**Background**

Drainage contractors and city works departments survey buried sewers that nobody can enter. They need a pipe inspection camera crawler: a wheeled tractor that carries a camera and lights through the pipe, steered from the surface over a cable. We plan 150 a year. It is a premium product, bought for reliability and repaired for years, so cost matters less than downtime.

**Goals**

- Work in round pipes of 400 to 900 mm bore, wet, silted or partly flooded.
- View from the middle of the pipe in bores of 500 to 600 mm. Elsewhere an off-centre view is accepted. The bore is known before each run.
- Look straight ahead, at any point of the wall, and back at a joint just passed, at least 120 degrees from straight ahead.
- Give enough light for colour video in the largest pipe.
- Reach 200 m at 0.2 m/s or more, against up to 70 N of cable drag.
- Steer in the pipe, and cross joints offset by 20 mm.
- Let the crew see, before a run, that the drives, electronics and camera are still tight.

**Constraints**

- The cable is given: 7 mm thick, 200 m long, with a strength member rated 2230 N, two supply cores of 1.5 mm², a data pair and a video pair.
- A stuck crawler is hauled out by this cable at its full rating.
- The cable leaves anywhere between level and straight up.
- Supply is 48 V DC at the surface. The crawler may draw 70 W in steady running.
- IP68, to 10 m of water.
- One person lowers it through a 600 mm manhole, so it weighs at most 17 kg.
- Worn parts must be replaceable in a workshop.

The designer's answer:

**What the pipe fixes**

I start with the wheels, because they set how the crawler sits in a round pipe. With 135 mm tyres whose flat tread ends 127 mm from the centreline, the pipe's middle lies √(R² − 127²) above the bottom of the tyres. That is 215 mm in a 500 pipe and 272 mm in a 600, so the lens needs about 57 mm of travel.

The tyres are 292 mm wide overall, and their outer shoulders are tapered. In a 400 pipe a square shoulder would hold the crawler 15 mm higher.

Tucking the wheels against the body would be simpler, but the crawler steers by driving its two sides differently. At 15 kg and a grip of 0.6, scrubbing the wheels round on a 180 mm wheelbase takes about 0.6 × 147 N × 0.09 m = 7.9 N m. On a 140 mm track each side must push with 57 N, which is 3.8 N m at the wheels. With tyre centres 227 mm apart it is 35 N and 2.4 N m, which leaves more for the cable. Spacers carry the wheels out that far.

Between the large wheels sits a driven pair of 86 mm. On a flat floor they hang 24.5 mm clear, 14 mm lower than the keel. A ridge that would ground a four-wheeler meets a turning tyre.

**Two motors, six wheels**

Seventy newtons at a 67.5 mm radius is 2.4 N m a side. The 20 mm step asks more: with all the weight on the front pair, 147 N × 48 mm = 7.1 N m for both sides. I provide 3.5 N m a side continuously and 4.4 at peak, so 8.8 in all.

A motor per wheel would mean six motors and their wiring. One per side is enough, but a 79 mm gearmotor cannot lie across a 68 mm body. Two 22 mm, 20 W units therefore lie lengthwise side by side, each driving its rear axle through a 2:1 bevel pair. The gearhead sees 1.75 N m against its rated 3. The pinion has two bearings of its own, which keep the bevel forces off the motor shaft.

Three 45-tooth axle gears and two equal idlers carry the drive along each side. A chain would need a tensioner and would show its slack at every reversal. With one wheel pair in the air a single mesh may take the whole 4.4 N m, or 196 N at the tooth; 5 mm of hardened 42CrMo4 at module 1 carries that: 196 / (5 × 0.4) = 98 MPa at the root, against some 200 in an idler.

The wide track costs overhang. If the crawler lands on the outer edge of one tread, 147 N acts 88 mm outside the ball bearing: 13 N m, or 76 MPa in a 12 mm axle, and about 80 MPa at the wheel keyseat. The axles are 420 stainless, hardened and ground under the seals. The front axles must reach in under the camera trough, where only a bush fits, 21 mm from the ball bearing. That short span puts 630 N on the bush, 8 MPa where about 140 is allowed.

**Weight and water**

Pulling 70 N at 15 kg needs a grip of 0.48, so low weight is no virtue here. The body is brass, three times as dense as aluminium, milled from one block and nickel-plated. Elevator, carrier, hubs and lamp are aluminium, since weight up high or out wide helps less.

Covers seal on O-rings and each axle on a double-lip seal; on the outer axles the spacer's skirt shields it. Body and camera are filled with dry gas, and each has a pressure indicator that the crew can read. The lamp is only flushed with dry gas and has no indicator.

**Hanging on the cable**

The cable enters a block hinged between two lugs, free from level to 90 degrees. Two wire ropes run from a clamp on the jacket to the hinge axis, so their length suits every angle. I estimate that the clamp slips at 900 N. Beyond that, the cable's aramid, cast into a resin cone in the plug, takes over through sleeve, socket and hinge.

I size that path for the full 2230 N. Four M3 socket screws share 20 mm², which gives 111 MPa. Each hollow hinge pin takes half the load, 1115 N on 49 mm² at its O-ring groove, or 23 MPa. The wires run through the right pin into the body and twist as the hinge moves, so they are fine-stranded and lie loose.

**Lifting the lens**

The bore is known beforehand, so a motor, its seals and its wiring would serve a job done once per run. A single hinged arm would tilt the camera. I use a parallelogram of four 130 mm links with a hand clamp; 68 degrees of lean puts the lens 200 to 281 mm above the floor.

Some 3 kg at a 120 mm lever loads the clamp with 3.5 N m. Four disc springs press with 650 N, and two friction faces at 59 mm hold 2 × 650 × 0.3 × 0.059 = 23 N m. With the elevator low, the opened lever must be turned clear of the front tyre.

The lead that climbs the elevator is the weak spot. It is 6.8 mm thick and would like a bend radius near 34 mm, but I estimate its change of bend as equal to one of 23 mm. It is a wear part, so screwed glands let it be renewed. Its life at that bend must be worked out before release, and the lead lengthened if it falls short.

**Looking round**

The camera rolls endlessly about the pipe's axis, with its wires on a slip ring, and its head swings 135 degrees each way. Both use 13 mm gearmotors with 275:1 heads and a final spur stage. Swing is rated at 0.4 N m, which is 0.15 N m at the gearhead after 64:24 teeth; roll at 0.55 N m is 0.19 N m after 43:15. Most of the need is seal drag, which I must measure. Friction clutches should let a knocked head slip before its gearhead breaks, at 0.21 and 0.24 N m there; the gearheads' limits are still to be confirmed. The lamp above the camera has three LEDs in an aluminium housing with cooling flutes.

**Power, making and assembly**

Two hundred metres of 1.5 mm² out and back is 4.6 Ω. At 1.7 A, 40 V arrives, or 68 W. Boards under the lid convert it to 24 V for the drives and 12 V for camera and lamp.

At 150 a year casting tools would not repay themselves, so nearly everything is milled or turned, with bores that must line up cut in one set-up. Only the tyres need moulds; they are moulded straight onto their hubs. Motors, bearings, bevel gears, seals, camera module and slip ring are bought.

The drive unit goes in from below, then axles and gears from the sides, then the covers. The swivel is hung on its right pin, its wires are drawn through, and the left pin follows. Boards and lid come next, then elevator, lamp, camera and wheels. The camera comes off by three set screws, each outer wheel by its end screw and two set screws.

**Against the brief**

- 400 to 900 mm pipes: met for size; 54 mm remains above the lamp in a 400. Silted or flooded: not shown; buoyancy and the grip left must be worked out.
- Centred view at 500 to 600: met. The lens is about 48 mm high in a 400 and 150 mm low in a 900.
- View back 120 degrees: met to the sides (135) and upward (about 125, where the lamp gets in the way). Downward it is met only with the elevator low: at its lowest, the nose's lower edge lies 150 mm behind the head's pivot and 153 below it, which leaves 134 degrees, and 120 past the front tyres. With the lens in the middle of a 600 it is missed: that edge lies 78 behind and 225 below, which leaves 109, and past the tyres, whose tread edge lies 42 behind and 251 from the camera's axis, only 99. The buyer must say before release whether that will do for the bottom of a joint. If not, the head must stand 225 × tan 30° = 130 mm ahead of that edge, 52 more than now, or 106 more to clear the tyres too. How the elevator can carry it there has still to be worked out, and the model doesn't have it.
- Light in a 900 pipe: to be tested.
- Speed: met by calculation above 433 mm bore, 3.4 rad/s × 67.5 mm = 0.23 m/s. Missed in a 400, where the tyres run on their outer edge, 52 mm in radius: 0.18 m/s. The gearheads must go from 93:1 to 82:1, which still leaves 91 N at the tyres for the drag and 7.8 N m at peak for a step.
- 70 N drag at 200 m: to be tested; 104 N at the tyres before gear and seal losses.
- Steering and 20 mm joints: steps not met at full cable drag, the rest to be tested. Clearance suffices, and so does the torque for a step, but not with all the weight on one pair and the full cable drag at once. That takes 7.1 + 70 N × 47.5 mm = 10.4 N m, or 154 N at tyres that only 54 N presses on the edge, so they would slip even with stronger drives. On slack cable one pair alone would slip too, but the rear pair pushes: with half the weight on each, the step's edge 45.3 degrees round the tyre and a grip of 0.6, or 31.0 degrees, the front needs 74 N × tan(45.3° − 31.0°) = 19 N and the rear can give 0.6 × 74 = 44 N. So the manual must have the crew back up first and cross on slack cable, and this must be tested before release. The buyer has yet to be asked if that is enough; full drag would need tyres with a grip near 1 and about 8.3 N m, so with 82:1 gearheads the motors' current limit must rise by some 7% too.
- Visible tightness: met for body and camera; missed for the lamp and the board in it, which need a gas fill under pressure and an indicator.
- Given cable, level to straight up: met, 0 to 90 degrees.
- 2230 N haul: to be tested, above all the resin cone.
- 48 V, 70 W: not shown. Steady running comes to 68 W on estimated currents, which must be measured; peaks reach about 84 W.
- IP68 at 10 m: to be tested.
- 17 kg: met on estimate. I budgeted 13 kg; the pieces add up to nearly 15, so 15 is the stated weight.
- 600 mm manhole: met; the lowered crawler measures 417 mm across its diagonal.
- Workshop repair: met for wheels, camera and elevator lead.
- Cost: not costed.

design.py (build123d, millimetres) builds the pieces and their assembly, and ends with product, the parts list, where each made piece names the folder of its shop programs. Its other words: bodies: what moves as one, the first standing still; joins: how the copies of a body hold; joints: a tree, each at 0 in the pose drawn; stops: copies that meet at the end of a range; loops: pins that close a linkage; couples: gears, screws, belts and cables; rolls: how it runs on the floor; cables: drawn only; order: each copy with the way it comes from, and how far; show: about six seconds of the product at work; along: threaded on before the wire is fixed; yearly: how many are made in a year; spec: the ratings, loads, sizes and flows of such a product; drives: what moves each axis; tools: tool points with their payload; harnesses: wires and cables with their ends, holds and runs, cut to length. Part 1 of 4:

FILE: design.py
"""Six-wheel sewer inspection crawler with hand-set elevator, pan-and-rotate camera and three-lamp light."""
from functools import cache
from math import acos, asin, atan2, cos, degrees, hypot, pi, radians, sin, tan

from build123d import *


SIDES = (1, -1)  # the crawler's left (+x) and right (-x); its nose points to -y
LEFT, RIGHT, BACK, FRONT, UP, DOWN = (1, 0, 0), (-1, 0, 0), (0, 1, 0), (0, -1, 0), (0, 0, 1), (0, 0, -1)
BELOW, ABOVE = (Align.CENTER, Align.CENTER, Align.MAX), (Align.CENTER, Align.CENTER, Align.MIN)
CUT = Mode.SUBTRACT


def polar(r, angle, centre=(0, 0)):
    return centre[0] + r * cos(radians(angle)), centre[1] + r * sin(radians(angle))


def on(normal, *points):
    """Places on a face: z points out of it."""
    across = (0, normal[0], 0) if normal[0] else LEFT
    return [Plane(p, x_dir=across, z_dir=normal).location for p in points]


def contour(*corners):
    """The (r, z) outline of a turned piece; a third number chamfers that corner."""
    points = []
    for k, (r, z, *edge) in enumerate(corners):
        for other in (corners[k - 1], corners[(k + 1) % len(corners)]) if edge else ():
            share = edge[0] / hypot(other[0] - r, other[1] - z)
            points.append((r + (other[0] - r) * share, z + (other[1] - z) * share))
        if not edge:
            points.append((r, z))
    return points


def groove(r, z, width, depth):
    """The corners of a groove in an outside diameter, from z upward."""
    return (r, z), (r - depth, z), (r - depth, z + width), (r, z + width)


# ---- Standard sizes
PITCH = {1.6: 0.35, 2: 0.4, 2.5: 0.45, 3: 0.5, 4: 0.7, 5: 0.8, 6: 1}
CLEARANCE = {1.6: 1.8, 2: 2.4, 2.5: 2.9, 3: 3.4, 4: 4.5, 5: 5.5, 6: 6.6}
CAP_HEAD = {1.6: (3, 1.5), 2: (3.8, 1.5), 2.5: (4.5, 2), 3: (5.5, 2.5), 4: (7, 3), 5: (8.5, 4)}  # ISO 4762: head, key
COUNTERBORE_D, EDGE_BREAK = 5.3, 0.4  # room for an M2.5 cap head; chamfer on edges that a hand meets
SMALL_KEY = {2: 1.3, 2.5: 1.5, 3: 2, 4: 2.5, 5: 3, 6: 4}  # ISO 10642 and ISO 7380
GLAND = {1: (1.3, 0.78), 1.2: (1.6, 0.9), 1.5: (2.1, 1.15)}  # O-ring cord: width and depth of its face groove
LEAD_IN, NOTCH_W, NOTCH_DEPTH = 0.4, 2.2, 1  # threaded rings are turned by notches
N7, K5, M5 = 0.01, 0.008, 0.01  # how tight a bearing sits in its seat, on its shaft, and on a heavily loaded one
RUNNING, BUSH_OVER = 0.05, 0.04  # a journal is so much under size; a bush is sold so much over, and pressing closes it to 0.01 over
HARD_COAT = 0.05  # hard anodising of swivel and fork, seal bores included, which it closes by as much
KEY_W, KEY_SUNK = 4, 2  # 4 mm parallel keys, half sunk
INSERT_D, INSERT_L, CONTACT_L, WIRE_WAY = 14, 7, 4, 11  # contact inserts
INSERT_KEY, INSERT_KEY_D = (-6.3, 0), 3  # the nose that clocks an insert in its shell
CAMERA_CONTACTS = [(*polar(3, a), 1) for a in (0, 50, 105, 180, 255, 310)] + [(0, 0, 1)]  # place and diameter
TETHER_CONTACTS = [(*polar(4, a), d) for a, d in ((-35, 1.6), (35, 1.6), (95, 1), (150, 1), (210, 1), (265, 1))]  # size 16 takes the 1.5 mm2 cores
SPIGOT_D, SPIGOT_L, LOCK_R, LOCK_DEPTH = 26, 14, 11.5, 5  # the camera's plug face
RELIEF_D, RELIEF_L, RAMP_L = 27.2, 7.8, 1  # its O-ring passes the lock screws' holes free, and a ramp then squeezes it
CLOCK_PIN_L, CLOCK_PIN_OUT = 16, 6.5  # its key engages 2.5 before the contacts

# ---- Tractor: origin on the middle axle
AXLE_PITCH, TYRE_R, SMALL_TYRE_R = 90, 67.5, 43
AXLES = (-AXLE_PITCH, 0, AXLE_PITCH)
IDLERS = (-AXLE_PITCH / 2, AXLE_PITCH / 2)
TRACTOR = Pos(0, 0, TYRE_R)
BODY_X, NOSE, TAIL, KEEL, TOP = 34, -120, 120, -29, 47
BULKHEAD, BACK_FACE, RAIL, HORN, HORN_END, TOP_BEVEL, HORN_BEVEL, EDGE_BEVEL = -24, 113, 28, 39, -85, 4, 3, 1
TROUGH_R, TROUGH_Z, BELLY_R, BELLY_Z = 24, 27, 56, -21
HINGE, LUG_R, LUG_X, LUG_FLOOR, HINGE_D = (130, 12), 16, 11.5, -9, 14
HINGE_STEP_D, HINGE_RAMP, HINGE_SEALS = 16, (15.2, 16.9), (9.2, 13.7, 30)  # stepped, so that no O-ring is drawn over the drilling
PIN_FLANGE_R, PIN_FLANGE_X, PIN_FLAT, PIN_END, PIN_HOLES = 14.5, BODY_X + 2, 11.5, 39.3, [(0, 11), (0, -11)]
DRILLING_X, DRILLING_RISE, DRILLING_D, DRILLING_L = -21, 27, 9, 58  # wire way from the hinge to the boards
LOOM_D, LOOM_WAY, LOOM_GROMMET_L, SWIVEL_ROOM = 3.3, 8, 3, 12  # a grommet grips the wires on each side of the hinge
DRILLING_OUT = (0, *polar(1, -DRILLING_RISE))
DRILLING = on(DRILLING_OUT, (DRILLING_X, *polar(LUG_R - 1.5, -DRILLING_RISE, HINGE)))
LID_FRONT, LID_BACK, LID_Z = -14, 103, 42
BAY_X, BAY_FRONT, BAY_BACK, DECK, CORNER = 23.5, -9, 98, 19.5, 5.5  # board bay
HOLD_X, HOLD_FRONT, HOLD_STEP, HOLD_BACK, HOLD_TOP, GEAR_ROOM_TOP = 22.5, -22, 70, 107, 12.5, 17  # motor bay
HATCH_X, HATCH_FRONT, HATCH_BACK, HATCH_Z = 26.5, -33, 118, -18  # motor cover
RIB_X, RIB_FRONT, RIB_Z = 5.5, 80.5, -10.5  # carries the drive axles' inner bearings
SEAT_X, POCKET_X, POCKET_R, SIDE_SEAL_R = 23.3, 28.3, 24.2, 26  # gear pockets
GEAR_TEETH, GEAR_X, COLLAR_X, OUTER_BEARING_X = 45, 28.7, 33.7, 34.7  # module 1
COVER_X, COVER_Y, COVER_Z, BOSS_X = 38, 118, 28, 45
SNOUT_R, SNOUT_X = 13.5, 47  # holds an outer axle's seal, under the skirt of the wheel spacer
AXLE_R, AXLE_END, OUTER_AXLE_END, END_FLOAT = 6, 55, 63, 0.2
BUSH_X, BUSH_D, JOURNAL_D, AXLE_WASHER_T = 14, 12, 10, 1.5  # the front axles reach in under the trough
IDLER_PIN_X, IDLER_PIN_END, IDLER_PIN_D = 23, 37, 8
# pressed into the body, a journal for the idler's bush, and a dowel for the gear cover: diameter, from, to
IDLER_PIN_STEPS = [(IDLER_PIN_D + 0.02, IDLER_PIN_X, POCKET_X), (IDLER_PIN_D - RUNNING, POCKET_X, BODY_X), (IDLER_PIN_D - 0.02, BODY_X, IDLER_PIN_END)]
GEAR_KEY, DRIVE_KEY, MIDDLE_KEY, WHEEL_KEY, HUB_KEY = (31, 9), (26.5, 14), (50.2, 8), (58.2, 8), (72, 8)  # keyseats: middle and length
SPACER_R, SPACER_X, HUB_X, HUB_BOSS_R, HUB_WEB, RIM_R = 18, 45.5, 66, 24, 84, 50
HUB_SCREWS = [Rot(0, 0, a) * on(LEFT, (HUB_BOSS_R, 0, HUB_KEY[0]))[0] for a in (0, 90)]
TYRE_X, TREAD_END, TYRE_END, SHOULDER_R, RIBS = 81, 127, 146, 52, 28
SMALL_X, SMALL_TREAD_END, SMALL_TYRE_END, SMALL_HUB_END, SMALL_RIM_R, SMALL_RIBS = 39, 47, 57, 59, 26, 24
MOTOR_X, MOTOR_FACE, MOTOR_L, MOTOR_SHAFT_R, MOTOR_FLAT = 11.25, 60, 79, 3, 2.5  # 22 mm gearmotors
BRACKET_FRONT, BRACKET_BACK, BRACKET_FOOT, TAIL_SEAT_Y = 62.5, 73.8, -12, 63.3  # each pinion runs in a 6800 and a 6700 of its own
PINION_TEETH, CROWN_TEETH, CLIP_X = 15, 30, 16.5  # bevel pair, module 1
BOARD_Z, BOARD_W, BOARD_T = DECK + 3, 45, 1.6
MOTOR_BOARD, POWER_BOARD = (25.5, 45), (71.5, 45)  # middle and length
MOTOR_BOARD_HOLES, POWER_BOARD_HOLES = [(-19, 19), (19, 19), (0, -19)], [(-19, -19), (19, -19), (0, 19)]
GAP_PADS = on(UP, (0, MOTOR_BOARD[0] - 1, DECK), (3, POWER_BOARD[0] - 6.5, DECK), (3, POWER_BOARD[0] + 9, DECK))  # under bridges and converters
BOARD_POSTS = on(UP, *[(x, y + board[0], DECK) for board, holes in ((MOTOR_BOARD, MOTOR_BOARD_HOLES), (POWER_BOARD, POWER_BOARD_HOLES)) for x, y in holes])
COVER_HOLES = [(AXLE_PITCH / 4 * k, z) for k in range(-5, 6, 2) for z in (-22.5, 22.5)]
LID_SCREWS = on(UP, *[(s * 30.3, LID_FRONT + 4.5 + 36 * k, LID_Z) for s in SIDES for k in range(4)])
HATCH_SCREWS = on(DOWN, *[(s * 18, y, HATCH_Z) for s in SIDES for y in (HATCH_FRONT + 4.5, HATCH_BACK - 4.5)])
BRACKET_HOLES = on(UP, *[(s * x, 66, HOLD_TOP) for s in SIDES for x in (4, 19)])
BRACKET_SCREWS = [p * Pos(0, 0, DECK - HOLD_TOP) for p in BRACKET_HOLES]
MOTOR_HOLES = [polar(9.5, a) for a in (90, 210, 330)]
MOTOR_SCREWS = on(BACK, *[(s * MOTOR_X + x, BRACKET_FRONT, z) for s in SIDES for x, z in MOTOR_HOLES])
PLATE_SCREWS, PLATE_DOWELS = on(FRONT, *[(0, BRACKET_FRONT, s * 8.5) for s in SIDES]), on(FRONT, *[(s * 19.5, MOTOR_FACE, -9.3) for s in SIDES])
DOWEL_SLOT_W, DOWEL_SLOT_L = 2.02, 2.6  # one dowel locates the motor plate, the other only clocks it in a slot
VALVE, INDICATOR, STUDS = on(UP, (0, 4, TOP)), on(UP, (15, 25, TOP)), on(UP, (0, 51, TOP), (0, 87, TOP))
STUD_H, STUD_TAIL, STUD_FLATS = 5, 8, 5.5
FRONT_SOCKET, SOCKET_L, LOCK_ANGLES = on(FRONT, (0, BULKHEAD, TROUGH_Z)), 18, (40, 90, 140)
SOCKET_PILOT_D, SOCKET_SCREW_Z = 20, SOCKET_L - 2.7  # both sockets stand on a pilot and are screwed down, the tether's by its flange
SOCKET_R, SOCKET_SCREW_ANGLES = 20, (65, 115, 200, 340)
SOCKET_HOLES = [polar(17.1, a) for a in SOCKET_SCREW_ANGLES]
SWIVEL = TRACTOR * Pos(0, *HINGE)
TONGUE_R, BLOCK_FRONT, BLOCK_BACK, BLOCK_W, BLOCK_H = 15, 18, 36, 45, 2 * (HINGE[0] - BACK_FACE)
TETHER_FACE, TETHER_D, MATING_Z, SOCKET_RIM, PLUG_END, GUARD_END = on(BACK, (0, BLOCK_BACK, 0)), 7, 5, 17, 46, 79
BLOCK_BEVEL, BLOCK_CORNER, TETHER_FLANGE_T, TETHER_HOLES = 1.5, 3.5, 5, [(s * 16.5, y) for s in SIDES for y in (-10.5, 10.5)]
TETHER_FLAT, TETHER_FLAT_END, TETHER_SEAL_Z = 8, 12, 13.6  # the flat keys the plug 6.8 before it is home
SLEEVE_D, SLEEVE_PITCH, SLEEVE_RELIEF, SLEEVE_TURNS = 27, 2, 3, 2.5
SLEEVE_FRONT, COLLAR_BACK = SOCKET_RIM - 1.1 - SLEEVE_TURNS * SLEEVE_PITCH, SOCKET_RIM + 3
# the tether's aramid is fanned out past the jacket's end and cast into a cone in the plug, which takes the rated pull with 11 MPa
ANCHOR_D, ANCHOR_TIP_D, ANCHOR_FRONT, ANCHOR_CONE, ANCHOR_END, JACKET_END = 12.5, 9.6, COLLAR_BACK + 1, 26, PLUG_END - 2, PLUG_END - 6
FILL_D, FILL_HOLES = 2, [on((s, 0, 0), (s * 10, 0, ANCHOR_FRONT + 1.5))[0] for s in SIDES]  # resin in, air out
# the ropes hang on the hinge axis and the tether is slack between plug and clamp, so they take the pull at every angle;
# the clamp holds 900 N on the jacket, and beyond that slides until the aramid takes the rest into the plug
ROPE_D, TERMINAL_L, TERMINAL_T, ROPE_CLAMP, ROPE_CLAMP_L, ROPE_EYE, TETHER_SLACK = 2.5, 30, 3, 165, 48, 5.5, 5

# ---- Elevator: (y, z) from the tractor's origin
FRONT_PIVOT, LINK_STEP, LINK_L, LINK_W, LINK_T, LEAN = (-68, 60.5), (66, 7), 130, 18, 10, 9
REAR_PIVOT = (FRONT_PIVOT[0] + LINK_STEP[0], FRONT_PIVOT[1] + LINK_STEP[1])
LEAN_RANGE, CLAMP_R, QUADRANT_R = (0, 68), 59, 68
PLATE_X, LINK_X = 26, BODY_X + 1
NOSE_BAR, NOSE_BAR_Z, SHOE_Y, SHOE_Z = (NOSE, -88), (41.5, 52.5), -102, (27, 37.5)
BAR_Z, BAR_T, CROSS_BAR_Y, BRIDGE_Y = TOP + STUD_H, 10, -15, 51
BAR_HOLES = [(-111, 46.5), (-96, 46.5), (CROSS_BAR_Y, BAR_Z + 1.5 * BAR_T), *[(y, BAR_Z + BAR_T / 2) for y in (CROSS_BAR_Y, BRIDGE_Y - 5.5, BRIDGE_Y + 5.5)]]
CROSS_BAR_TOP, SCOOP_Y, SCOOP_R, SCOOP_DEPTH = BAR_Z + 2 * BAR_T, -46, 31, 5  # the scoop eases the lead's bend
STEADY_SCREWS = on(UP, *[(s * 20, -1, CROSS_BAR_TOP) for s in SIDES])  # their tips stand on the lid
CLAMP = polar(CLAMP_R, 90 + LEAN, REAR_PIVOT)
CAM_R, CAM_THROW, CAM_PAST, CAM_OPEN, THRUST_T = 8, 0.8, 8, 100, 3
CLAMP_SPRINGS, CLAMP_SPRING_H, CLAMP_NUT_R = 4, 0.78, 7  # in series: 650 N when shut, which holds 23 N m, and 50 N when open
NUT_LOCK = on(LEFT, (CLAMP_NUT_R, 0, 5.5))
CAM_X = LINK_X + LINK_T + THRUST_T + CAM_R + polar(CAM_THROW, CAM_PAST)[0]
LEVER = TRACTOR * Pos(-CAM_X, *CLAMP) * Rot(15, 0, 0)
LEAD_D, LEAD_LEAN, GROMMET_D, GROMMET_L = 6.8, 38, 11, 5
# a sunk gland at each end of the lead: its hollow screw squeezes the grommet by 14%
GLAND_D, GLAND_PITCH, GLAND_THREAD, GLAND_NOSE, GLAND_DEPTH, GLAND_TOP, GLAND_FACE_D = 12, 1, 3.8, 5.3, 9.6, 1, 14
INSERT_BEVEL, INSERT_SCREWS = 0.6, on(DOWN, *[(0, s * 8.8, 0.2 - SPIGOT_L) for s in SIDES])  # their heads hold the plug's insert by its bevel
LEAD_WAY = (0, *polar(1, 90 + LEAD_LEAN))
BASE_PLUG = TRACTOR * FRONT_SOCKET[0] * Pos(0, 0, SOCKET_L)
PLUG_EXIT = on((0, *polar(1, LEAD_LEAN)), (0, 16, 14.5))

# ---- Carrier: origin on the camera's axis in its front face
CARRIER_PIVOTS = [(8, -23), (8 + LINK_STEP[0], -23 + LINK_STEP[1])]
UPPER_PIVOT = polar(LINK_L, 90 + LEAN, FRONT_PIVOT)
CARRIER = TRACTOR * Pos(0, UPPER_PIVOT[0] - CARRIER_PIVOTS[0][0], UPPER_PIVOT[1] - CARRIER_PIVOTS[0][1])
CARRIER_L, CARRIER_TOP, CARRIER_KEEL, BARREL_D, BARREL_SEAT, DUCT_Z = 102, 28, -50, 47, 78, -30.5
CARRIER_ENTRY = on(tuple(-v for v in LEAD_WAY), (0, *polar(3.5, 90 + LEAD_LEAN, (28, CARRIER_KEEL))))
CARRIER_LOCKS = [on(way, (way[0] * CARRIER_TOP, BARREL_SEAT + LOCK_DEPTH, way[2] * CARRIER_TOP))[0] for way in (LEFT, UP, RIGHT)]
BACK_COVER_T, BACK_GLAND_Z = 16, 14
BACK_SCREWS = on(BACK, *[(s * 17, CARRIER_L, z) for s in SIDES for z in (-20, 14)])
MAST_W, MAST_T, MAST_FOOT, MAST_TOP = 58, 5, 10, 58.5
MAST_SCREWS = on(FRONT, *[(s * x, 0, z) for x, z in ((23, 19), (22, 53.5)) for s in SIDES])

# ---- Lamp: origin in its face, between the outer lenses
LAMP_Y, LAMP_Z = -5, 78
LAMP = CARRIER * Pos(0, LAMP_Y, LAMP_Z)
LENSES, LENS_D, LAMP_R = [(-29.5, 0), (0, 4), (29.5, 0)], 26, 16.5
LAMP_SEAM, LAMP_BOARD_Y, LAMP_BACK, LAMP_CAP_END, LAMP_PAD, LAMP_CAP_Z, FOOT_H = 20, 26.6, 63, 87, -LAMP_R, 3, 15
# from behind, a threaded ring presses each optic and window onto a seat, with an O-ring under the bezel's rim
LAMP_OPENING, LAMP_WINDOW_D, LAMP_WINDOW_T, LAMP_SEAT, LAMP_RING_Y = 22, 25, 2, 3.2, 8.2
LAMP_RING_D, LAMP_RING_PITCH, LAMP_RING_L, LAMP_BORE = 26, 1, 5, LAMP_WINDOW_D + 0.15
LAMP_TIES = [(s * x, z) for s in SIDES for x, z in ((16, 11), (14, -5.5))]
LAMP_BOARD_HOLES, LAMP_PLUG = [(s * 37.5, -2) for s in SIDES], (14, 2.8)
LAMP_CAP_SCREWS = on(BACK, *[(s * 24.5, LAMP_BACK, LAMP_CAP_Z) for s in SIDES])
PURGE_SCREWS = on(UP, *[(s * 18, 45, 18.4) for s in SIDES])  # the lamp is flushed with dry gas through their holes
FOOT_SCREWS = on(DOWN, *[(s * 6, 33.3, LAMP_PAD) for s in SIDES])  # in the wall between board room and wire room

# ---- Camera: origin where the roll and swing axes cross
FORK_BACK, FLANGE_END, TUBE_FRONT, CHASSIS_FRONT, PLATE_FRONT, PLATE_BACK, CAP_FRONT, BARREL_END = 72, 77, 85, 92, 100, 103, 140, 152
TUBE_END = BARREL_END - 1.5
CAMERA = CARRIER * Pos(0, BARREL_SEAT - BARREL_END, 0)
BARREL = CAMERA * Rot(-90, 0, 0)  # z runs back along the roll axis
LENS = CAMERA * Rot(90, 0, 0)  # z runs forward along the line of sight
HEAD_R, HEAD_X, HEAD_FRONT, HEAD_SEAM, HEAD_BACK, HEAD_SPIGOT, HEAD_SWEEP = 30, 24, 39, 22, -41, 28, 48.3
THROAT_R, WINDOW_Z, WINDOW_T = 8, HEAD_FRONT - 4, 2
WINDOW_RING_D, WINDOW_RING_PITCH, WINDOW_RELIEF = 34, 0.5, (WINDOW_Z + 0.4, WINDOW_Z + 1.3)  # the ring screws the window down onto its seat
FLUTES, HEAD_TIES = (10.5, 18), on(DOWN, (0, 26.2, HEAD_SEAM), (0, -26.2, HEAD_SEAM))
LIGHT_ANGLES, LED_R, LIGHT_RING_Z = (48, 90, 132, 228, 270, 312), 19.8, 29.5
PANE_Z, PANE_T, BEZEL_ROOM = 32.5, 6, 33  # frosted clear panes, open to the LEDs 0.7 behind them
RING_HOLES = [(s * 18.6, 0) for s in SIDES]
FORK_IN, FORK_X, FORK_Z, CHEEK_R, CHEEK_X, CHEEK_POCKET, CHEEK_SEAT, GEAR_CAP_X = 25, 31.5, 27, 42.5, 40, 35.5, 33.3, 38.5
CHEEK_HOLES = [(50, 23.3), (50, -23.3), (64, 22), (64, -22), (-23.3, 0)]
SWING, SMALL_MODULE, STOP_R, STOP_D, STOP_SEAT_D = 135, 0.5, 14, 4, 3.98  # the stop acts on the head itself
SMALL_GEAR_L, DISC_SPRING_H = 3.5, 0.66  # 250 N on each clutch: swing slips at 0.55 N m, roll at 0.68
CLUTCH_D, CLUTCH_PITCH, CLUTCH_RELIEF, CLUTCH_NUT_L = 9, 0.5, 1.1, 3.3  # the nut is tightened to 2 N m on a shoulder; slip drags it with 0.26
CLUTCH_JOURNAL_R = (10 - RUNNING) / 2  # its gear turns freely on it
SWING_SHOULDER, ROLL_SHOULDER = (z + SMALL_GEAR_L + DISC_SPRING_H for z in (FORK_X, CHASSIS_FRONT))
SWING_TEETH, SWING_IDLER_TEETH, SWING_PINION_TEETH, SWING_PINION_ANGLE = 64, 74, 24, -19
SWING_IDLER = (SMALL_MODULE * (SWING_TEETH + SWING_IDLER_TEETH) / 2, 0)
SWING_MOTOR = polar(SMALL_MODULE * (SWING_IDLER_TEETH + SWING_PINION_TEETH) / 2, SWING_PINION_ANGLE, SWING_IDLER)
SWING_MOTOR_X, SMALL_MOTOR_L, SHAFT_R, SHAFT_FLAT, SMALL_MOTOR_HOLES = 28, 34, 1.5, 1.25, [(0, 5), (0, -5)]  # 13 mm gearmotors
ROLL_TEETH, ROLL_PINION_TEETH = 43, 15
ROLL_TRACK_R, ROLL_BEARING_Z, ROLL_BEARING_END, TAIL_D = 8.5, 82, 89, 8  # a 6902 and the tail bush carry the fork
KNOCK_WASHER_Z, KNOCK_SHIM_T = FLANGE_END + 0.2, 0.3  # the shim is chosen from 0.1 to 0.5 to leave a running gap of 0.15 to 0.25
KNOCK_SEAT = KNOCK_WASHER_Z + 1 + KNOCK_SHIM_T
ROLL_MOTOR = SMALL_MODULE * (ROLL_TEETH + ROLL_PINION_TEETH) / 2
WIRE_CLIP, CLIP_EYE = on(RIGHT, (-FORK_X, 27, -4)), Pos(0, 4, 1.5) * Rot(0, 90, 0)
GEAR_CAP_T, GEAR_CAP_HOLE_D = 1.8, 2
GEAR_CAP_HOLES = on(UP, *[(s * 13.5, 0, GEAR_CAP_T) for s in SIDES])  # for a pin spanner, which breaks the cap from its sealant
SPOT_FACE_D, SPOT_FACE_Z = 16, FORK_Z - 0.6
FORK_VALVE, FORK_INDICATOR = on(UP, (9, 56, SPOT_FACE_Z)), on(UP, (-13, 57, SPOT_FACE_Z))
LABEL, LABEL_DEPTH = on((0, 1, 1), (0, *polar(1, 45, (FORK_BACK - 3.5, FORK_Z - 3.5)))), 0.3  # recess for the serial number, in the fork's rear bevel
# in the barrel's frame, whose y points down
FLANGE_HOLES = [(s * 7, y) for s in SIDES for y in (-17.5, 17.5)]
CHASSIS_HOLES, CAP_HOLES, HOME, CLOCK_PIN = [(s * 13, 11) for s in SIDES], [(s * 16.2, -2) for s in SIDES], (0, -16.5), (13.5, 11)
SOCKET_PIN = (CLOCK_PIN[0], -CLOCK_PIN[1])  # the same key in the tractor's socket
SLIP_RING_Z, SLIP_RING_L, SLIP_RING_R = PLATE_BACK + 1, 17, 6.22
ROTOR_Z, ROTOR_R, ROTOR_FLAT, ROTOR_FLOAT = SLIP_RING_Z - 5, 2.5, 1.8, 0.25  # the rotor floats in the shaft's end, and only its flat drives it
STATOR_SCREWS = [on((s, 0, 0), (s * SLIP_RING_R, 0, SLIP_RING_Z + 8))[0] for s in SIDES]
# the gas fill passes from the shaft's bore through shaft and spacer to the roll seal, and through the chassis into the barrel
VENT_D, VENT_Z, CHASSIS_VENT = 1.2, 90.4, (8.3, -4.8)
SHELF, CAMERA_BOARD, CAMERA_BOARD_HOLES = 9, (116.5, 37, 25), [(s * 15.7, -8) for s in SIDES]
TUBE_BORE_R, TUBE_LEAD_L, TUBE_LEAD_ANGLE = 21.5, 1.5, 20  # ISO 3601-2 lead-in for the O-rings at both mouths, its edges rounded by tumbling
TUBE_MOUTH_R = TUBE_BORE_R + TUBE_LEAD_L * tan(radians(TUBE_LEAD_ANGLE))
TUBE_SCREWS = [on(way, (0, way[1] * (BARREL_D - 0.1) / 2, 146.5))[0] for way in (FRONT, BACK)]

# ---- The net on each pin of the plugs
TETHER_NETS, CAMERA_NETS = "+48V GND CANH CANL VIDEO_P VIDEO_N", "+12V GND CANH CANL VIDEO_P VIDEO_N"
LINK_NETS, LEAD_NETS = f"+24V GND {CAMERA_NETS} +24V GND", f"{CAMERA_NETS} LAMP_DIM"
LAMP_NETS, RING_NETS = "+12V GND LAMP_DIM", "+12V_HEAD LIGHT"
ROLL_NETS, SWING_NETS = (f"{motor}_1 {motor}_2 +3V3 GND {motor}_A {motor}_B" for motor in ("ROLL", "SWING"))
HOME_NETS, MODULE_NETS = "+3V3 GND HOME", "+12V_HEAD GND VIDEO_P VIDEO_N"


# ---- Outlines of the turned pieces
def outboard(track_end, end):
    """An axle from its collar outward: bearing seat and seal track, wheel seat, M5 thread."""
    return ((AXLE_R, COLLAR_X), (7.5, COLLAR_X), (7.5, OUTER_BEARING_X - END_FLOAT), (AXLE_R, OUTER_BEARING_X - END_FLOAT), (AXLE_R, track_end),
            (AXLE_R - 0.02, track_end + 0.5), (AXLE_R - 0.02, end, 0.5), (2.5, end), (2.5, end - 11), (2.1, end - 11), (2.1, end - 13), (0, end - 13))


def spigot(shoulder, sign):
    """A camera plug from its shoulder: pilot, groove for the lock screws, O-ring groove, seat of the insert."""
    r, pilot, lock = SPIGOT_D / 2 - 0.03, RELIEF_D / 2 - 0.04, LOCK_DEPTH - 2.7
    corners = ((pilot, 0), (pilot, lock), *groove(r, lock, 5.4, r - LOCK_R)[1:], *groove(r, SPIGOT_L - 3, 1.3, 0.77), (r, SPIGOT_L - 0.2, 0.4),
               (INSERT_D / 2, SPIGOT_L - 0.2), (INSERT_D / 2, SPIGOT_L - INSERT_L), (WIRE_WAY / 2, SPIGOT_L - INSERT_L))
    return [(radius, shoulder + sign * z, *edge) for radius, z, *edge in corners]


def clutch_thread(shoulder):
    """The end of a clutch's shaft: the shoulder that the nut seats on, relief and thread."""
    return (CLUTCH_JOURNAL_R, shoulder), *groove(CLUTCH_D / 2, shoulder, CLUTCH_RELIEF, 0.35)[1:], (CLUTCH_D / 2, shoulder + CLUTCH_NUT_L, 0.3)


STUB_AXLE = contour((0, SEAT_X + 0.2), (AXLE_R, SEAT_X + 0.2, 0.5), *outboard(BOSS_X, AXLE_END))
FRONT_AXLE = contour((0, BUSH_X + 0.4), ((JOURNAL_D - RUNNING) / 2, BUSH_X + 0.4, 0.4), ((JOURNAL_D - RUNNING) / 2, POCKET_X - 2.5), (AXLE_R, POCKET_X - 1),
                     *outboard(SNOUT_X, OUTER_AXLE_END))
DRIVE_AXLE = contour((0, 0.7), (4, 0.7, 0.5), (4, RIB_X), (5.2, RIB_X), (AXLE_R, RIB_X + 2), *groove(AXLE_R, CLIP_X, 1.1, 0.25), *outboard(SNOUT_X, OUTER_AXLE_END))
SPACER = contour((AXLE_R, SNOUT_X + 0.5, 0.5), (SNOUT_R + 0.5, SNOUT_X + 0.5), (SNOUT_R + 0.5, SPACER_X), (SPACER_R, SPACER_X, 0.5), (SPACER_R, HUB_X, 0.5), (9.98, HUB_X),
                 (9.98, HUB_X + 12, 0.5), (6, HUB_X + 12), (6, OUTER_AXLE_END + 4), (2.75, OUTER_AXLE_END + 4), (2.75, OUTER_AXLE_END), (AXLE_R, OUTER_AXLE_END))
HUB = contour((10, HUB_X, 0.5), (HUB_BOSS_R, HUB_X, 2), (HUB_BOSS_R, TYRE_X), (RIM_R, TYRE_X), (RIM_R, TYRE_END), (RIM_R - 2.5, TYRE_END, 1),
              (RIM_R - 2.5, HUB_WEB + 1), (16, HUB_WEB + 1), (16, HUB_WEB), (2.75, HUB_WEB), (2.75, HUB_X + 12.5), (10, HUB_X + 12.5))
SMALL_HUB = contour((18, SMALL_X, 0.5), (SMALL_RIM_R, SMALL_X), (SMALL_RIM_R, SMALL_TYRE_END), (SMALL_RIM_R - 4, SMALL_HUB_END),
                    (5.6, SMALL_HUB_END), (2.75, SMALL_HUB_END - 2.85), (2.75, AXLE_END), (AXLE_R, AXLE_END), (AXLE_R, SPACER_X, 0.5), (18, SPACER_X))
AXLE_GEAR = contour((AXLE_R, POCKET_X, 0.3), (7.4, POCKET_X), (7.4, GEAR_X), (GEAR_TEETH / 2 + 1, GEAR_X), (GEAR_TEETH / 2 + 1, COLLAR_X), (AXLE_R, COLLAR_X, 0.3))
IDLER = contour((5, GEAR_X, 0.3), (GEAR_TEETH / 2 + 1, GEAR_X), (GEAR_TEETH / 2 + 1, COLLAR_X), (5, COLLAR_X, 0.3))
IDLER_PIN = contour((0, IDLER_PIN_X), *[(d / 2, z, LEAD_IN) if z in (IDLER_PIN_X, IDLER_PIN_END) else (d / 2, z) for d, *ends in IDLER_PIN_STEPS for z in ends], (0, IDLER_PIN_END))
VALVE_CAP = contour((7, 0), (12.5, 0), (12.5, 3), (6, 12), (5, 13), (0, 13), (0, 11), (3.4, 11), (3.4, 9), (4, 9), (4, 2.5), (7, 2.5))
STUD = contour((0, -STUD_TAIL), (3.5, -STUD_TAIL, 0.3), (3.5, -5), (4, -4.5), *groove(4, -1.3, 1.3, 0.5)[:3], (6.75, 0), (6.75, STUD_H, 0.5),
               (2, STUD_H), (2, -1.5), (1.65, -1.5), (1.65, -3), (0, -3))
SOCKET_TAIL = ((WIRE_WAY / 2, -6, 0.5), (SOCKET_PILOT_D / 2 - 0.03, -6, 0.7), (SOCKET_PILOT_D / 2 - 0.03, 0))
CAMERA_SOCKET = contour(*SOCKET_TAIL, (SOCKET_R, 0, 0.5), (SOCKET_R, SOCKET_L, 0.5), (RELIEF_D / 2, SOCKET_L, 0.5), (RELIEF_D / 2, SOCKET_L - RELIEF_L),
                        (SPIGOT_D / 2, SOCKET_L - RELIEF_L - RAMP_L), (SPIGOT_D / 2, SOCKET_L - SPIGOT_L),
                        (INSERT_D / 2, SOCKET_L - SPIGOT_L), (INSERT_D / 2, SOCKET_L - SPIGOT_L - INSERT_L), (WIRE_WAY / 2, SOCKET_L - SPIGOT_L - INSERT_L))
PIN_R, PIN_STEP_R, PIN_JOURNAL_R = HINGE_D / 2 - 0.02, HINGE_STEP_D / 2 - 0.02, (HINGE_D - HARD_COAT - RUNNING) / 2
HINGE_PIN = contour((4.25, 4.6, 0.5), (PIN_JOURNAL_R, 4.6, 0.5), *groove(PIN_JOURNAL_R, HINGE_SEALS[0] - 1, 2, 1.15),
                    (PIN_JOURNAL_R, LUG_X - 0.2), (PIN_R, LUG_X), *groove(PIN_R, HINGE_SEALS[1] - 1, 2, 1.18),
                    (PIN_R, HINGE_RAMP[0] + 0.4), (PIN_STEP_R, HINGE_RAMP[1] + 0.4), *groove(PIN_STEP_R, HINGE_SEALS[2] - 1, 2, 1.18), (PIN_STEP_R, BODY_X),
                    (PIN_FLANGE_R, BODY_X), (PIN_FLANGE_R, PIN_FLANGE_X, 0.5), (4, PIN_FLANGE_X), (4, PIN_END, 0.3),
                    (2, PIN_END), (2, PIN_END - 8.3), (1.65, PIN_END - 8.3), (1.65, PIN_END - 9.8), (0, PIN_END - 9.8), (0, 25.5), (4.25, 25.5))
TETHER_SOCKET = contour(*SOCKET_TAIL, (24, 0), (24, TETHER_FLANGE_T), *groove(SLEEVE_D / 2, TETHER_FLANGE_T, SLEEVE_RELIEF, 1.4)[1:], (SLEEVE_D / 2, SOCKET_RIM, 1),
                        (9, SOCKET_RIM, 0.7), (9, TETHER_FLAT_END), (TETHER_FLAT - 0.2, TETHER_FLAT_END), (TETHER_FLAT - 0.2, MATING_Z),
                        (INSERT_D / 2, MATING_Z), (INSERT_D / 2, MATING_Z - INSERT_L), (WIRE_WAY / 2, MATING_Z - INSERT_L))
ANCHOR_TAPER = ((ANCHOR_D / 2, ANCHOR_CONE), (ANCHOR_TIP_D / 2, ANCHOR_END - 1), (ANCHOR_TIP_D / 2, ANCHOR_END))
TETHER_PLUG = contour((INSERT_D / 2, MATING_Z + 0.2), (8.97, MATING_Z + 0.2, 0.4), *groove(8.97, TETHER_SEAL_Z, 1.3, 0.77), (8.97, SOCKET_RIM), (12, SOCKET_RIM),
                      (12, COLLAR_BACK), (10, COLLAR_BACK), (10, PLUG_END, 1), (6, PLUG_END), (6, PLUG_END + 8, 0.5), (TETHER_D / 2, PLUG_END + 8), (TETHER_D / 2, ANCHOR_END),
                      *ANCHOR_TAPER[::-1], (ANCHOR_D / 2, MATING_Z + INSERT_L), (INSERT_D / 2, MATING_Z + INSERT_L))
ARAMID_ANCHOR = contour((2.4, ANCHOR_FRONT), (ANCHOR_D / 2, ANCHOR_FRONT), *ANCHOR_TAPER, (TETHER_D / 2, ANCHOR_END), (TETHER_D / 2, JACKET_END), (2.4, JACKET_END))
PLUG_SLEEVE = contour((SLEEVE_D / 2, SLEEVE_FRONT), (16, SLEEVE_FRONT, 0.5), (16, COLLAR_BACK + 4, 1.5), (10.1, COLLAR_BACK + 4), (10.1, COLLAR_BACK),
                      (13.7, COLLAR_BACK), (13.7, COLLAR_BACK - SLEEVE_RELIEF), (SLEEVE_D / 2, COLLAR_BACK - SLEEVE_RELIEF))
BASE_PLUG_SHELL = contour(*spigot(0, -1), (WIRE_WAY / 2, 9), (0, 9), (0, 25), (23 - 18 * tan(radians(LEAD_LEAN)), 25), (23, 7), (23, 0, 0.5))
GLAND_SCREW = contour((3.5, -GLAND_NOSE), (GROMMET_D / 2 - 0.15, -GLAND_NOSE), (GROMMET_D / 2 - 0.15, -GLAND_THREAD - 0.65), (GLAND_D / 2, -GLAND_THREAD),
                      (GLAND_D / 2, GLAND_TOP), (4.3, GLAND_TOP), (3.5, -2))
PIVOT_SLEEVE = contour((2.65, BODY_X - 2), (3.98, BODY_X - 2, 0.3), (3.98, LINK_X + LINK_T - 0.8), (6.5, LINK_X + LINK_T - 0.8), (6.5, LINK_X + LINK_T + 1, 0.5), (2.65, LINK_X + LINK_T + 1))
CLAMP_TUBE = contour((3.2, -PLATE_X), (6, -PLATE_X, 0.3), (6, PLATE_X, 0.3), (3.2, PLATE_X))
CLAMP_NUT = contour((3, 0), (6.3, 0), (6.3, 1.8), (CLAMP_NUT_R, 2.5), (CLAMP_NUT_R, 9, 1), (3, 9))
CLAMP_SPRING = contour((3.1, 0), (6.25, CLAMP_SPRING_H - 0.7), (6.25, CLAMP_SPRING_H), (3.1, 0.7))
LENS_HOUSING = contour((0, HEAD_BACK), (22, HEAD_BACK), (HEAD_R, HEAD_BACK + 5), (HEAD_R, HEAD_SEAM), (21.97, HEAD_SEAM), *groove(21.97, 24, 1.3, 0.77),
                       (21.97, HEAD_SPIGOT, 0.5), (16, HEAD_SPIGOT), (16, HEAD_BACK + 3), (0, HEAD_BACK + 3))
BEZEL = contour((22, HEAD_SEAM, 0.5), (HEAD_R, HEAD_SEAM), (HEAD_R, HEAD_FRONT, 2.5), (WINDOW_RING_D / 2, HEAD_FRONT), (WINDOW_RING_D / 2, WINDOW_RELIEF[1]),
                *[(WINDOW_RING_D / 2 + 0.05, z) for z in WINDOW_RELIEF[::-1]], (15.1, WINDOW_RELIEF[0]), (15.1, WINDOW_Z), (11, WINDOW_Z), (11, BEZEL_ROOM), (22, BEZEL_ROOM))
WINDOW_RING = contour((13, 0), (15.15, 0), (15.15, -1.3), (WINDOW_RING_D / 2, -1.3, 0.3), (WINDOW_RING_D / 2, 2), (14.5, 2), (13, 0.5))
LAMP_RING = contour((11.25, 0), (LAMP_RING_D / 2, 0, 0.5), (LAMP_RING_D / 2, LAMP_RING_L), (11.25, LAMP_RING_L, 0.3))
# to renew the seals, the drive trunnion is drawn by its thread and the other driven out through the empty bore
TRUNNION_SHANK = ((5.02, 16.5, 0.4), (5.02, HEAD_X), (5.88, HEAD_X), *groove(5.88, 26, 1.3, 0.68), (5.88, FORK_X - 3))
DRIVE_TRUNNION = contour((0, 16.5), *TRUNNION_SHANK, (5, FORK_X - 3), (5, FORK_X - 0.4), (CLUTCH_JOURNAL_R, FORK_X - 0.1),
                         *clutch_thread(SWING_SHOULDER), (0, SWING_SHOULDER + CLUTCH_NUT_L))
WIRE_TRUNNION = contour((3.3, 16.5, 0.5), *TRUNNION_SHANK, (5 + K5 / 2, FORK_X - 3), (5 + K5 / 2, FORK_X, 0.3), (3.3, FORK_X, 0.8))
CLUTCH_NUT = contour((CLUTCH_D / 2, 0), (10, 0), (10, 1), (7.5, 1), (7.5, CLUTCH_NUT_L, 0.3), (CLUTCH_D / 2, CLUTCH_NUT_L))
DISC_SPRING = contour((5.1, 0), (10, DISC_SPRING_H - 0.5), (10, DISC_SPRING_H), (5.1, 0.5))
GEAR_CAP = contour((1.45, 0), (16.9, 0), (16.9, GEAR_CAP_T, 0.5), (2.8, GEAR_CAP_T), (1.45, 0.45))
TAIL_JOURNAL_R = (TAIL_D - 0.02 - RUNNING) / 2  # pressing closes the tail bush by 0.02
ROLL_SHAFT = contour((2.55, FORK_BACK - 3, 0.5), (4.98, FORK_BACK - 3, 0.4), (4.98, FORK_BACK), (23.2, FORK_BACK, 0.3), (23.2, FLANGE_END, 0.3), (ROLL_TRACK_R, FLANGE_END),
                     (ROLL_TRACK_R, ROLL_BEARING_Z, 0.3), (7.5, ROLL_BEARING_Z), *groove(7.5, VENT_Z - 0.65, 1.3, 0.5), (7.5, CHASSIS_FRONT - 0.2, 0.3),
                     (CLUTCH_JOURNAL_R, CHASSIS_FRONT - 0.2), *clutch_thread(ROLL_SHOULDER), (TAIL_JOURNAL_R, ROLL_SHOULDER + CLUTCH_NUT_L),
                     (TAIL_JOURNAL_R, PLATE_BACK + 0.4, 0.4), (2, PLATE_BACK + 0.4), (2, ROTOR_Z - 0.3), (2.55, ROTOR_Z - 0.5))
BEARING_SPACER = contour((7.55, ROLL_BEARING_END), (8.7, ROLL_BEARING_END), (8.7, CHASSIS_FRONT), (7.55, CHASSIS_FRONT))  # the roll gear slips on it
# the roll shaft's second bearing; it also centres the slip ring
TAIL_BUSH = contour((TAIL_D / 2, PLATE_FRONT, 0.3), (6.27, PLATE_FRONT, 0.3), (6.27, PLATE_BACK), (7.7, PLATE_BACK), (7.7, SLIP_RING_Z + 4), (6.25, SLIP_RING_Z + 4, 0.3),
                    (6.25, SLIP_RING_Z), (TAIL_D / 2, SLIP_RING_Z))
ROLL_SEAT_R = (28 - N7) / 2
ROLL_HOUSING = contour((12.5, KNOCK_SEAT, 0.3), (21.1, KNOCK_SEAT), (21.1, FLANGE_END + 0.5), (23.45, FLANGE_END + 0.5, 0.3), (23.45, TUBE_FRONT, 0.3),
                       (21.47, TUBE_FRONT), *groove(21.47, 87, 2, 1.17), (21.47, CHASSIS_FRONT, 0.5), (ROLL_SEAT_R, CHASSIS_FRONT, 0.3), (ROLL_SEAT_R, ROLL_BEARING_Z),
                       (11.8, ROLL_BEARING_Z), (11.8, ROLL_BEARING_Z - 0.5), (12.5, ROLL_BEARING_Z - 0.5))
BARREL_TUBE = contour((TUBE_BORE_R, TUBE_FRONT + TUBE_LEAD_L), (TUBE_MOUTH_R, TUBE_FRONT), (23.45, TUBE_FRONT, 0.3), (23.45, TUBE_END, 1),
                      (TUBE_MOUTH_R, TUBE_END), (TUBE_BORE_R, TUBE_END - TUBE_LEAD_L))
END_CAP = contour((12, CAP_FRONT, 0.5), (21.47, CAP_FRONT, 0.3), *groove(21.47, 141.5, 2, 1.17), (21.47, BARREL_END, 1.5), *spigot(BARREL_END, 1), (WIRE_WAY / 2, 148), (12, 148))


def small_gear_blank(teeth, bore_d, boss_d=0):
    """A camera gear 3 wide, behind a boss of 0.5."""
    tip = SMALL_MODULE * (teeth / 2 + 1)
    root = ((bore_d / 2, 0), (boss_d / 2, 0), (boss_d / 2, 0.5)) if boss_d else ((bore_d / 2, 0.5),)
    return contour(*root, (tip, 0.5), (tip, SMALL_GEAR_L), (bore_d / 2, SMALL_GEAR_L))


SWING_GEAR, SWING_IDLER_GEAR, SWING_PINION = small_gear_blank(SWING_TEETH, 10, 11.8), small_gear_blank(SWING_IDLER_TEETH, 4, 9), small_gear_blank(SWING_PINION_TEETH, 2 * SHAFT_FLAT)
ROLL_GEAR, ROLL_PINION = small_gear_blank(ROLL_TEETH, 10, 17), small_gear_blank(ROLL_PINION_TEETH, 2 * SHAFT_FLAT)
IDLER_STUD = contour((0, 27), (2.48, 27, 0.3), (2.48, FORK_X), (1.98, FORK_X), (1.98, CHEEK_POCKET - 0.7, 0.3), (0, CHEEK_POCKET - 0.7))


# ---- Features
def bore(places, d, depth, above=0):
    with Locations(*[p * Pos(0, 0, above) for p in places]):
        Cylinder(d / 2, depth + above, align=BELOW, mode=CUT)


def mouth(places, d, width):
    with Locations(*places):
        Cone(d / 2, d / 2 + width, width, align=BELOW, mode=CUT)


def seat(places, d, depth):
    """A fitting bore with its lead-in."""
    bore(places, d, depth)
    mouth(places, d, LEAD_IN)


def ramp(places, wide, narrow, length):
    """The cone from a bore to a narrower one."""
    with Locations(*places):
        Cone(narrow / 2, wide / 2, length, align=BELOW, mode=CUT)


def tap(places, d, depth):
    """A blind thread, drilled two pitches deeper."""
    bore(places, d, depth)
    bore(places, d - PITCH[d], depth + 2 * PITCH[d])


def countersink(places, d, depth):
    bore(places, CLEARANCE[d], depth)
    mouth(places, CLEARANCE[d], (2.24 * d - CLEARANCE[d]) / 2)


def lifted(places, height):
    return [p * Pos(0, 0, height) for p in places]


def spread(places, points):
    return [p * Pos(*point) for p in places for point in points]


def turn(outline):
    with BuildSketch(Plane.XZ) as half:
        Polygon(*outline, align=None)
    revolve(half.sketch, Axis.Z)


def turned(outline):
    with BuildPart() as piece:
        turn(outline)
    return piece.part


def along_x(sketch, start, end, mode=Mode.ADD):
    """Extrudes a sketch in (y, z)."""
    extrude(Plane.YZ.offset(start) * sketch, end - start, dir=LEFT, mode=mode)


def along_y(sketch, start, end, mode=Mode.ADD):
    """Extrudes a sketch in (x, z)."""
    extrude(Plane.XZ.offset(-start) * sketch, end - start, dir=BACK, mode=mode)


def along_z(sketch, start, end, mode=Mode.ADD):
    extrude(Plane.XY.offset(start) * sketch, end - start, dir=UP, mode=mode)


def panel(half_width, start, end, radius=0, middle=0):
    """A rectangle from start to end along its second axis."""
    with BuildSketch() as shape:
        with Locations((middle, (start + end) / 2)):
            Rectangle(2 * half_width, end - start)
        if radius:
            fillet(shape.vertices(), radius)
    return shape.sketch


def figure(*corners):
    """A polygon; a third number rounds that corner."""
    with BuildSketch() as shape:
        Polygon(*[c[:2] for c in corners], align=None)
        for u, v, *radius in corners:
            if radius:
                fillet(shape.vertices().sort_by_distance((u, v, 0))[0], radius[0])
    return shape.sketch


def symmetric(*half):
    """A figure from its right half, listed upward."""
    return figure(*half, *[(-u, *rest) for u, *rest in reversed(half)])


def disc(centre, radius):
    with BuildSketch() as shape:
        with Locations(centre):
            Circle(radius)
    return shape.sketch


def flatted(radius, flat):
    """A circle with a flat across its first axis."""
    with BuildSketch() as shape:
        Circle(radius)
        add(panel(radius, -radius, radius, middle=flat + radius), mode=CUT)
    return shape.sketch


def belt(*circles):
    """The taut outline round circles (u, v, r), listed anticlockwise."""
    pairs = list(zip(circles, circles[1:] + circles[:1]))
    normals = [degrees(atan2(b[1] - a[1], b[0] - a[0]) - acos((a[2] - b[2]) / hypot(b[0] - a[0], b[1] - a[1]))) for a, b in pairs]
    with BuildSketch() as shape:
        with BuildLine():
            for k, (a, b) in enumerate(pairs):
                wrap = (normals[k] - normals[k - 1]) % 360
                ThreePointArc(*[polar(a[2], normals[k] - wrap * share, a) for share in (1, 0.5, 0)])
                Line(polar(a[2], normals[k], a), polar(b[2], normals[k], b))
        make_face()
    return shape.sketch


def arc_slot(centre, radius, start, end, width):
    with BuildSketch() as shape:
        with BuildLine(mode=Mode.PRIVATE) as path:
            CenterArc(centre, radius, start, end - start)
        SlotArc(path.wire(), width)
    return shape.sketch

def seal_groove(path, cord):
    """The face groove of an O-ring; path(grow) is the area that its middle line encloses."""
    with BuildSketch() as shape:
        add(path(GLAND[cord][0] / 2))
        add(path(-GLAND[cord][0] / 2), mode=CUT)
    return shape.sketch


def flank(module, teeth, radius):
    """Half the angle of an involute tooth at that radius: 20 degrees, thinned by 0.05 modules for backlash."""
    base = module * teeth / 2 * cos(radians(20))
    involute = lambda a: tan(a) - a
    return degrees((pi / 2 - 0.05) / teeth + involute(radians(20)) - involute(acos(min(base / radius, 1))))


def tooth_gap(module, teeth):
    """The gap between two teeth, centred on the first axis."""
    radii = [module * (teeth / 2 + h) for h in (-1.25, -0.8, -0.4, 0, 0.6, 1.25)]
    with BuildSketch() as gap:
        with BuildLine():
            flanks = [Spline(*[polar(r, s * (180 / teeth - flank(module, teeth, r))) for r in radii]) for s in SIDES]
            for end in (0, 1):
                Line(flanks[0] @ end, flanks[1] @ end)
        make_face()
    return gap.sketch


def spur_gear(blank, module, teeth):
    """A tooth stands on +x."""
    with BuildPart() as gear:
        turn(blank)
        with BuildSketch():
            with PolarLocations(0, teeth, 180 / teeth):
                add(tooth_gap(module, teeth))
        extrude(amount=max(z for r, z in blank), dir=UP, mode=CUT)
    return gear.part


def meshing(teeth, turned_by, toward, mate_teeth):
    """How far a gear is turned to mesh with one that sees it in the direction toward."""
    return toward + 180 - 180 / mate_teeth + (toward - turned_by) * teeth / mate_teeth


def keyseat(radius, middle, length):
    along_x(panel(KEY_W / 2, middle - length / 2, middle + length / 2, KEY_W / 2 - 0.01), radius - KEY_SUNK, radius + KEY_W, CUT)


def blind_keyway(radius, start, end):
    """Milled along a blind bore, so its back is round."""
    along_z(belt((0, 0, KEY_W / 2), (radius + KEY_W - KEY_SUNK, 0, KEY_W / 2)), start, end, CUT)


def insert_keyway(start):
    along_z(disc(INSERT_KEY, INSERT_KEY_D / 2), start, start + INSERT_L, CUT)


def clocking_hole(places):
    seat(places, 3.1, CLOCK_PIN_OUT + 0.5)


def notched_ring(outline, notches):
    radius, top = (max(values) for values in zip(*outline))
    with BuildPart() as piece:
        turn(outline)
        with BuildSketch(Plane.XY.offset(top)):
            with PolarLocations(radius / 2 + 1, notches):
                Rectangle(radius, NOTCH_W)
        extrude(amount=-NOTCH_DEPTH, mode=CUT)
    return piece.part


def flank_places(side, points, x):
    return on((side, 0, 0), *[(side * x, y, z) for y, z in points])


def axle(side, y=0, z=0):
    """A cross axis of the tractor: z runs outward."""
    return TRACTOR * flank_places(side, [(y, z)], 0)[0]


# ---- Tractor
def gear_train(grow=0):
    """The line of the side cover's O-ring, weaving round five gears."""
    with BuildSketch() as shape:
        with Locations(*[(y, 0) for y in AXLES + IDLERS]):
            Circle(SIDE_SEAL_R + grow)
        fillet([v for v in shape.vertices() if abs(v.Y) > 1], 5.8 - grow)
    return shape.sketch


def lid_seal(grow=0):
    return panel(BAY_X + 2.3 + grow, BAY_FRONT - 2.3 - grow, BAY_BACK + 2.3 + grow, CORNER + 2.3 + grow)


def hatch_seal(grow=0):
    return panel(HOLD_X + 1.7 + grow, HOLD_FRONT - 1.7 - grow, HOLD_BACK + 1.7 + grow, CORNER + 1.7 + grow)


def belly():
    along_y(disc((0, BELLY_Z - BELLY_R), BELLY_R), NOSE, TAIL, CUT)


def bevel_edges(top, width, start, end):
    """Along both flanks; a negative width bevels a lower edge."""
    for s in SIDES:
        along_y(figure((s * BODY_X, top - width), (s * BODY_X, top), (s * (BODY_X - abs(width)), top)), start, end, CUT)


def lug_bevel():
    """Runs half round a lug, and out at both ends."""
    with BuildPart() as cutter:
        depth = EDGE_BEVEL + LEAD_IN
        with BuildSketch(Plane.YZ):
            Polygon((LUG_R - EDGE_BEVEL, 0), (LUG_R + LEAD_IN, -depth), (LUG_R + LEAD_IN, 0), align=None)
        revolve(axis=Axis.Z, revolution_arc=180)
        with Locations((0, LUG_R + LEAD_IN), (0, -LUG_R - LEAD_IN)):
            Cone(0, depth - 0.02, depth - 0.02, align=BELOW)
    return cutter.part


def make_body():
    with BuildPart() as body:
        along_x(figure((NOSE, KEEL), (TAIL, KEEL), (TAIL, HINGE[1] - LUG_R), (HINGE[0], HINGE[1] - LUG_R), (HINGE[0], RAIL), (BACK_FACE, RAIL),
                       (BACK_FACE, TOP - TOP_BEVEL), (BACK_FACE - TOP_BEVEL, TOP), (LID_BACK, TOP), (LID_BACK, LID_Z), (LID_FRONT, LID_Z), (LID_FRONT, TOP),
                       (BULKHEAD, TOP), (BULKHEAD, RAIL), (HORN_END + 7, RAIL, 8.5), (HORN_END, HORN), (NOSE, HORN)), -BODY_X, BODY_X)
        along_x(disc(HINGE, LUG_R), -BODY_X, BODY_X)
        belly()
        bevel_edges(TOP, TOP_BEVEL, BULKHEAD, BACK_FACE)
        bevel_edges(HORN, HORN_BEVEL, NOSE, HORN_END + 7)
        bevel_edges(KEEL, -EDGE_BEVEL, NOSE, TAIL)
        # camera trough and socket
        along_y(disc((0, TROUGH_Z), TROUGH_R), NOSE, BULKHEAD, CUT)
        # edges of nose and tail
        nose, tail = (body.edges().filter_by_position(Axis.Y, y - EDGE_BREAK, y + EDGE_BREAK) for y in (NOSE, TAIL))
        chamfer(nose + tail.filter_by(lambda edge: edge.center().Z < LUG_FLOOR), EDGE_BREAK)
        bore(FRONT_SOCKET, 24, GLAND[1.5][1])
        bore(FRONT_SOCKET, SOCKET_PILOT_D, 7)
        bore(FRONT_SOCKET, 19, 20)
        tap(spread(FRONT_SOCKET, SOCKET_HOLES), 2.5, 6)
        # tether hinge
        along_y(panel(LUG_X, LUG_FLOOR, TOP, CORNER), BACK_FACE, HINGE[0] + LUG_R + 1, CUT)
        for s in SIDES:
            lug = flank_places(s, [HINGE], BODY_X)
            bore(lug, HINGE_D, BODY_X)
            seat(lug, HINGE_STEP_D, BODY_X - HINGE_RAMP[1])
            ramp(flank_places(s, [HINGE], HINGE_RAMP[1]), HINGE_STEP_D, HINGE_D, HINGE_RAMP[1] - HINGE_RAMP[0])
            tap(spread(lug, PIN_HOLES), 2.5, 7)
            add(lug[0] * Rot(0, 0, 90 + 90 * s) * lug_bevel(), mode=CUT)
        bore(DRILLING, 12, 0, above=3)
        bore(DRILLING, 10, 6)
        bore(DRILLING, DRILLING_D, DRILLING_L)
        ramp(lifted(DRILLING, -DRILLING_L), DRILLING_D, 0, DRILLING_D / 2 * tan(radians(20)))
        # board bay, and the window for the motor leads
        along_z(panel(BAY_X, BAY_FRONT, BAY_BACK, CORNER), DECK, LID_Z, CUT)
        along_z(panel(18, BAY_FRONT, BAY_FRONT + 11.5, CORNER), HOLD_TOP, DECK, CUT)
        tap(LID_SCREWS, 3, 7)
        tap(BOARD_POSTS, 2.5, 4.5)
        countersink(BRACKET_SCREWS, 3, DECK - HOLD_TOP)
        # motor bay
        along_z(panel(HATCH_X, HATCH_FRONT, HATCH_BACK, CORNER), KEEL, HATCH_Z, CUT)
        along_z(panel(HOLD_X, HOLD_FRONT, HOLD_BACK, CORNER), HATCH_Z, RIB_Z, CUT)
        along_z(symmetric((HOLD_X, HOLD_FRONT, CORNER), (HOLD_X, RIB_FRONT)), RIB_Z, HOLD_TOP, CUT)
        along_z(panel(15, 11, 61, CORNER), HOLD_TOP, GEAR_ROOM_TOP, CUT)  # lightens the deck
        tap(HATCH_SCREWS, 3, 7)
        for window in (panel(12.5, -14.5, 0.5, CORNER, -64.5), disc((-107.4, -4.6), 5.25)):  # lighten the nose
            along_x(window, -POCKET_X, POCKET_X, CUT)
        for s in SIDES:
            along_z(panel((HOLD_X - RIB_X) / 2, HOLD_STEP, HOLD_BACK, CORNER, s * (HOLD_X + RIB_X) / 2), RIB_Z, GEAR_ROOM_TOP, CUT)
            # gear pocket with its bearing seats
            along_x(gear_train(POCKET_R - SIDE_SEAL_R), s * POCKET_X, s * BODY_X, CUT)
            front, middle = (flank_places(s, [(y, 0)], POCKET_X) for y in AXLES[:2])
            bore(front, 20.5, AXLE_WASHER_T)
            seat(lifted(front, -AXLE_WASHER_T), BUSH_D, POCKET_X - AXLE_WASHER_T - BUSH_X)
            seat(middle, 21 - N7, POCKET_X - SEAT_X)
            bore(middle, 17, POCKET_X - HOLD_X)
            bore(flank_places(s, [(AXLE_PITCH, 0)], POCKET_X), 32, POCKET_X - 15)
            bore(flank_places(s, [(AXLE_PITCH, 0)], RIB_X), 16 - N7, 5)
            bore(flank_places(s, [(AXLE_PITCH, 0)], RIB_X), 13, RIB_X)
            seat(flank_places(s, [(y, 0) for y in IDLERS], POCKET_X), IDLER_PIN_D, POCKET_X - IDLER_PIN_X)
            tap(flank_places(s, COVER_HOLES, BODY_X), 3, 4.8)
    return body.part
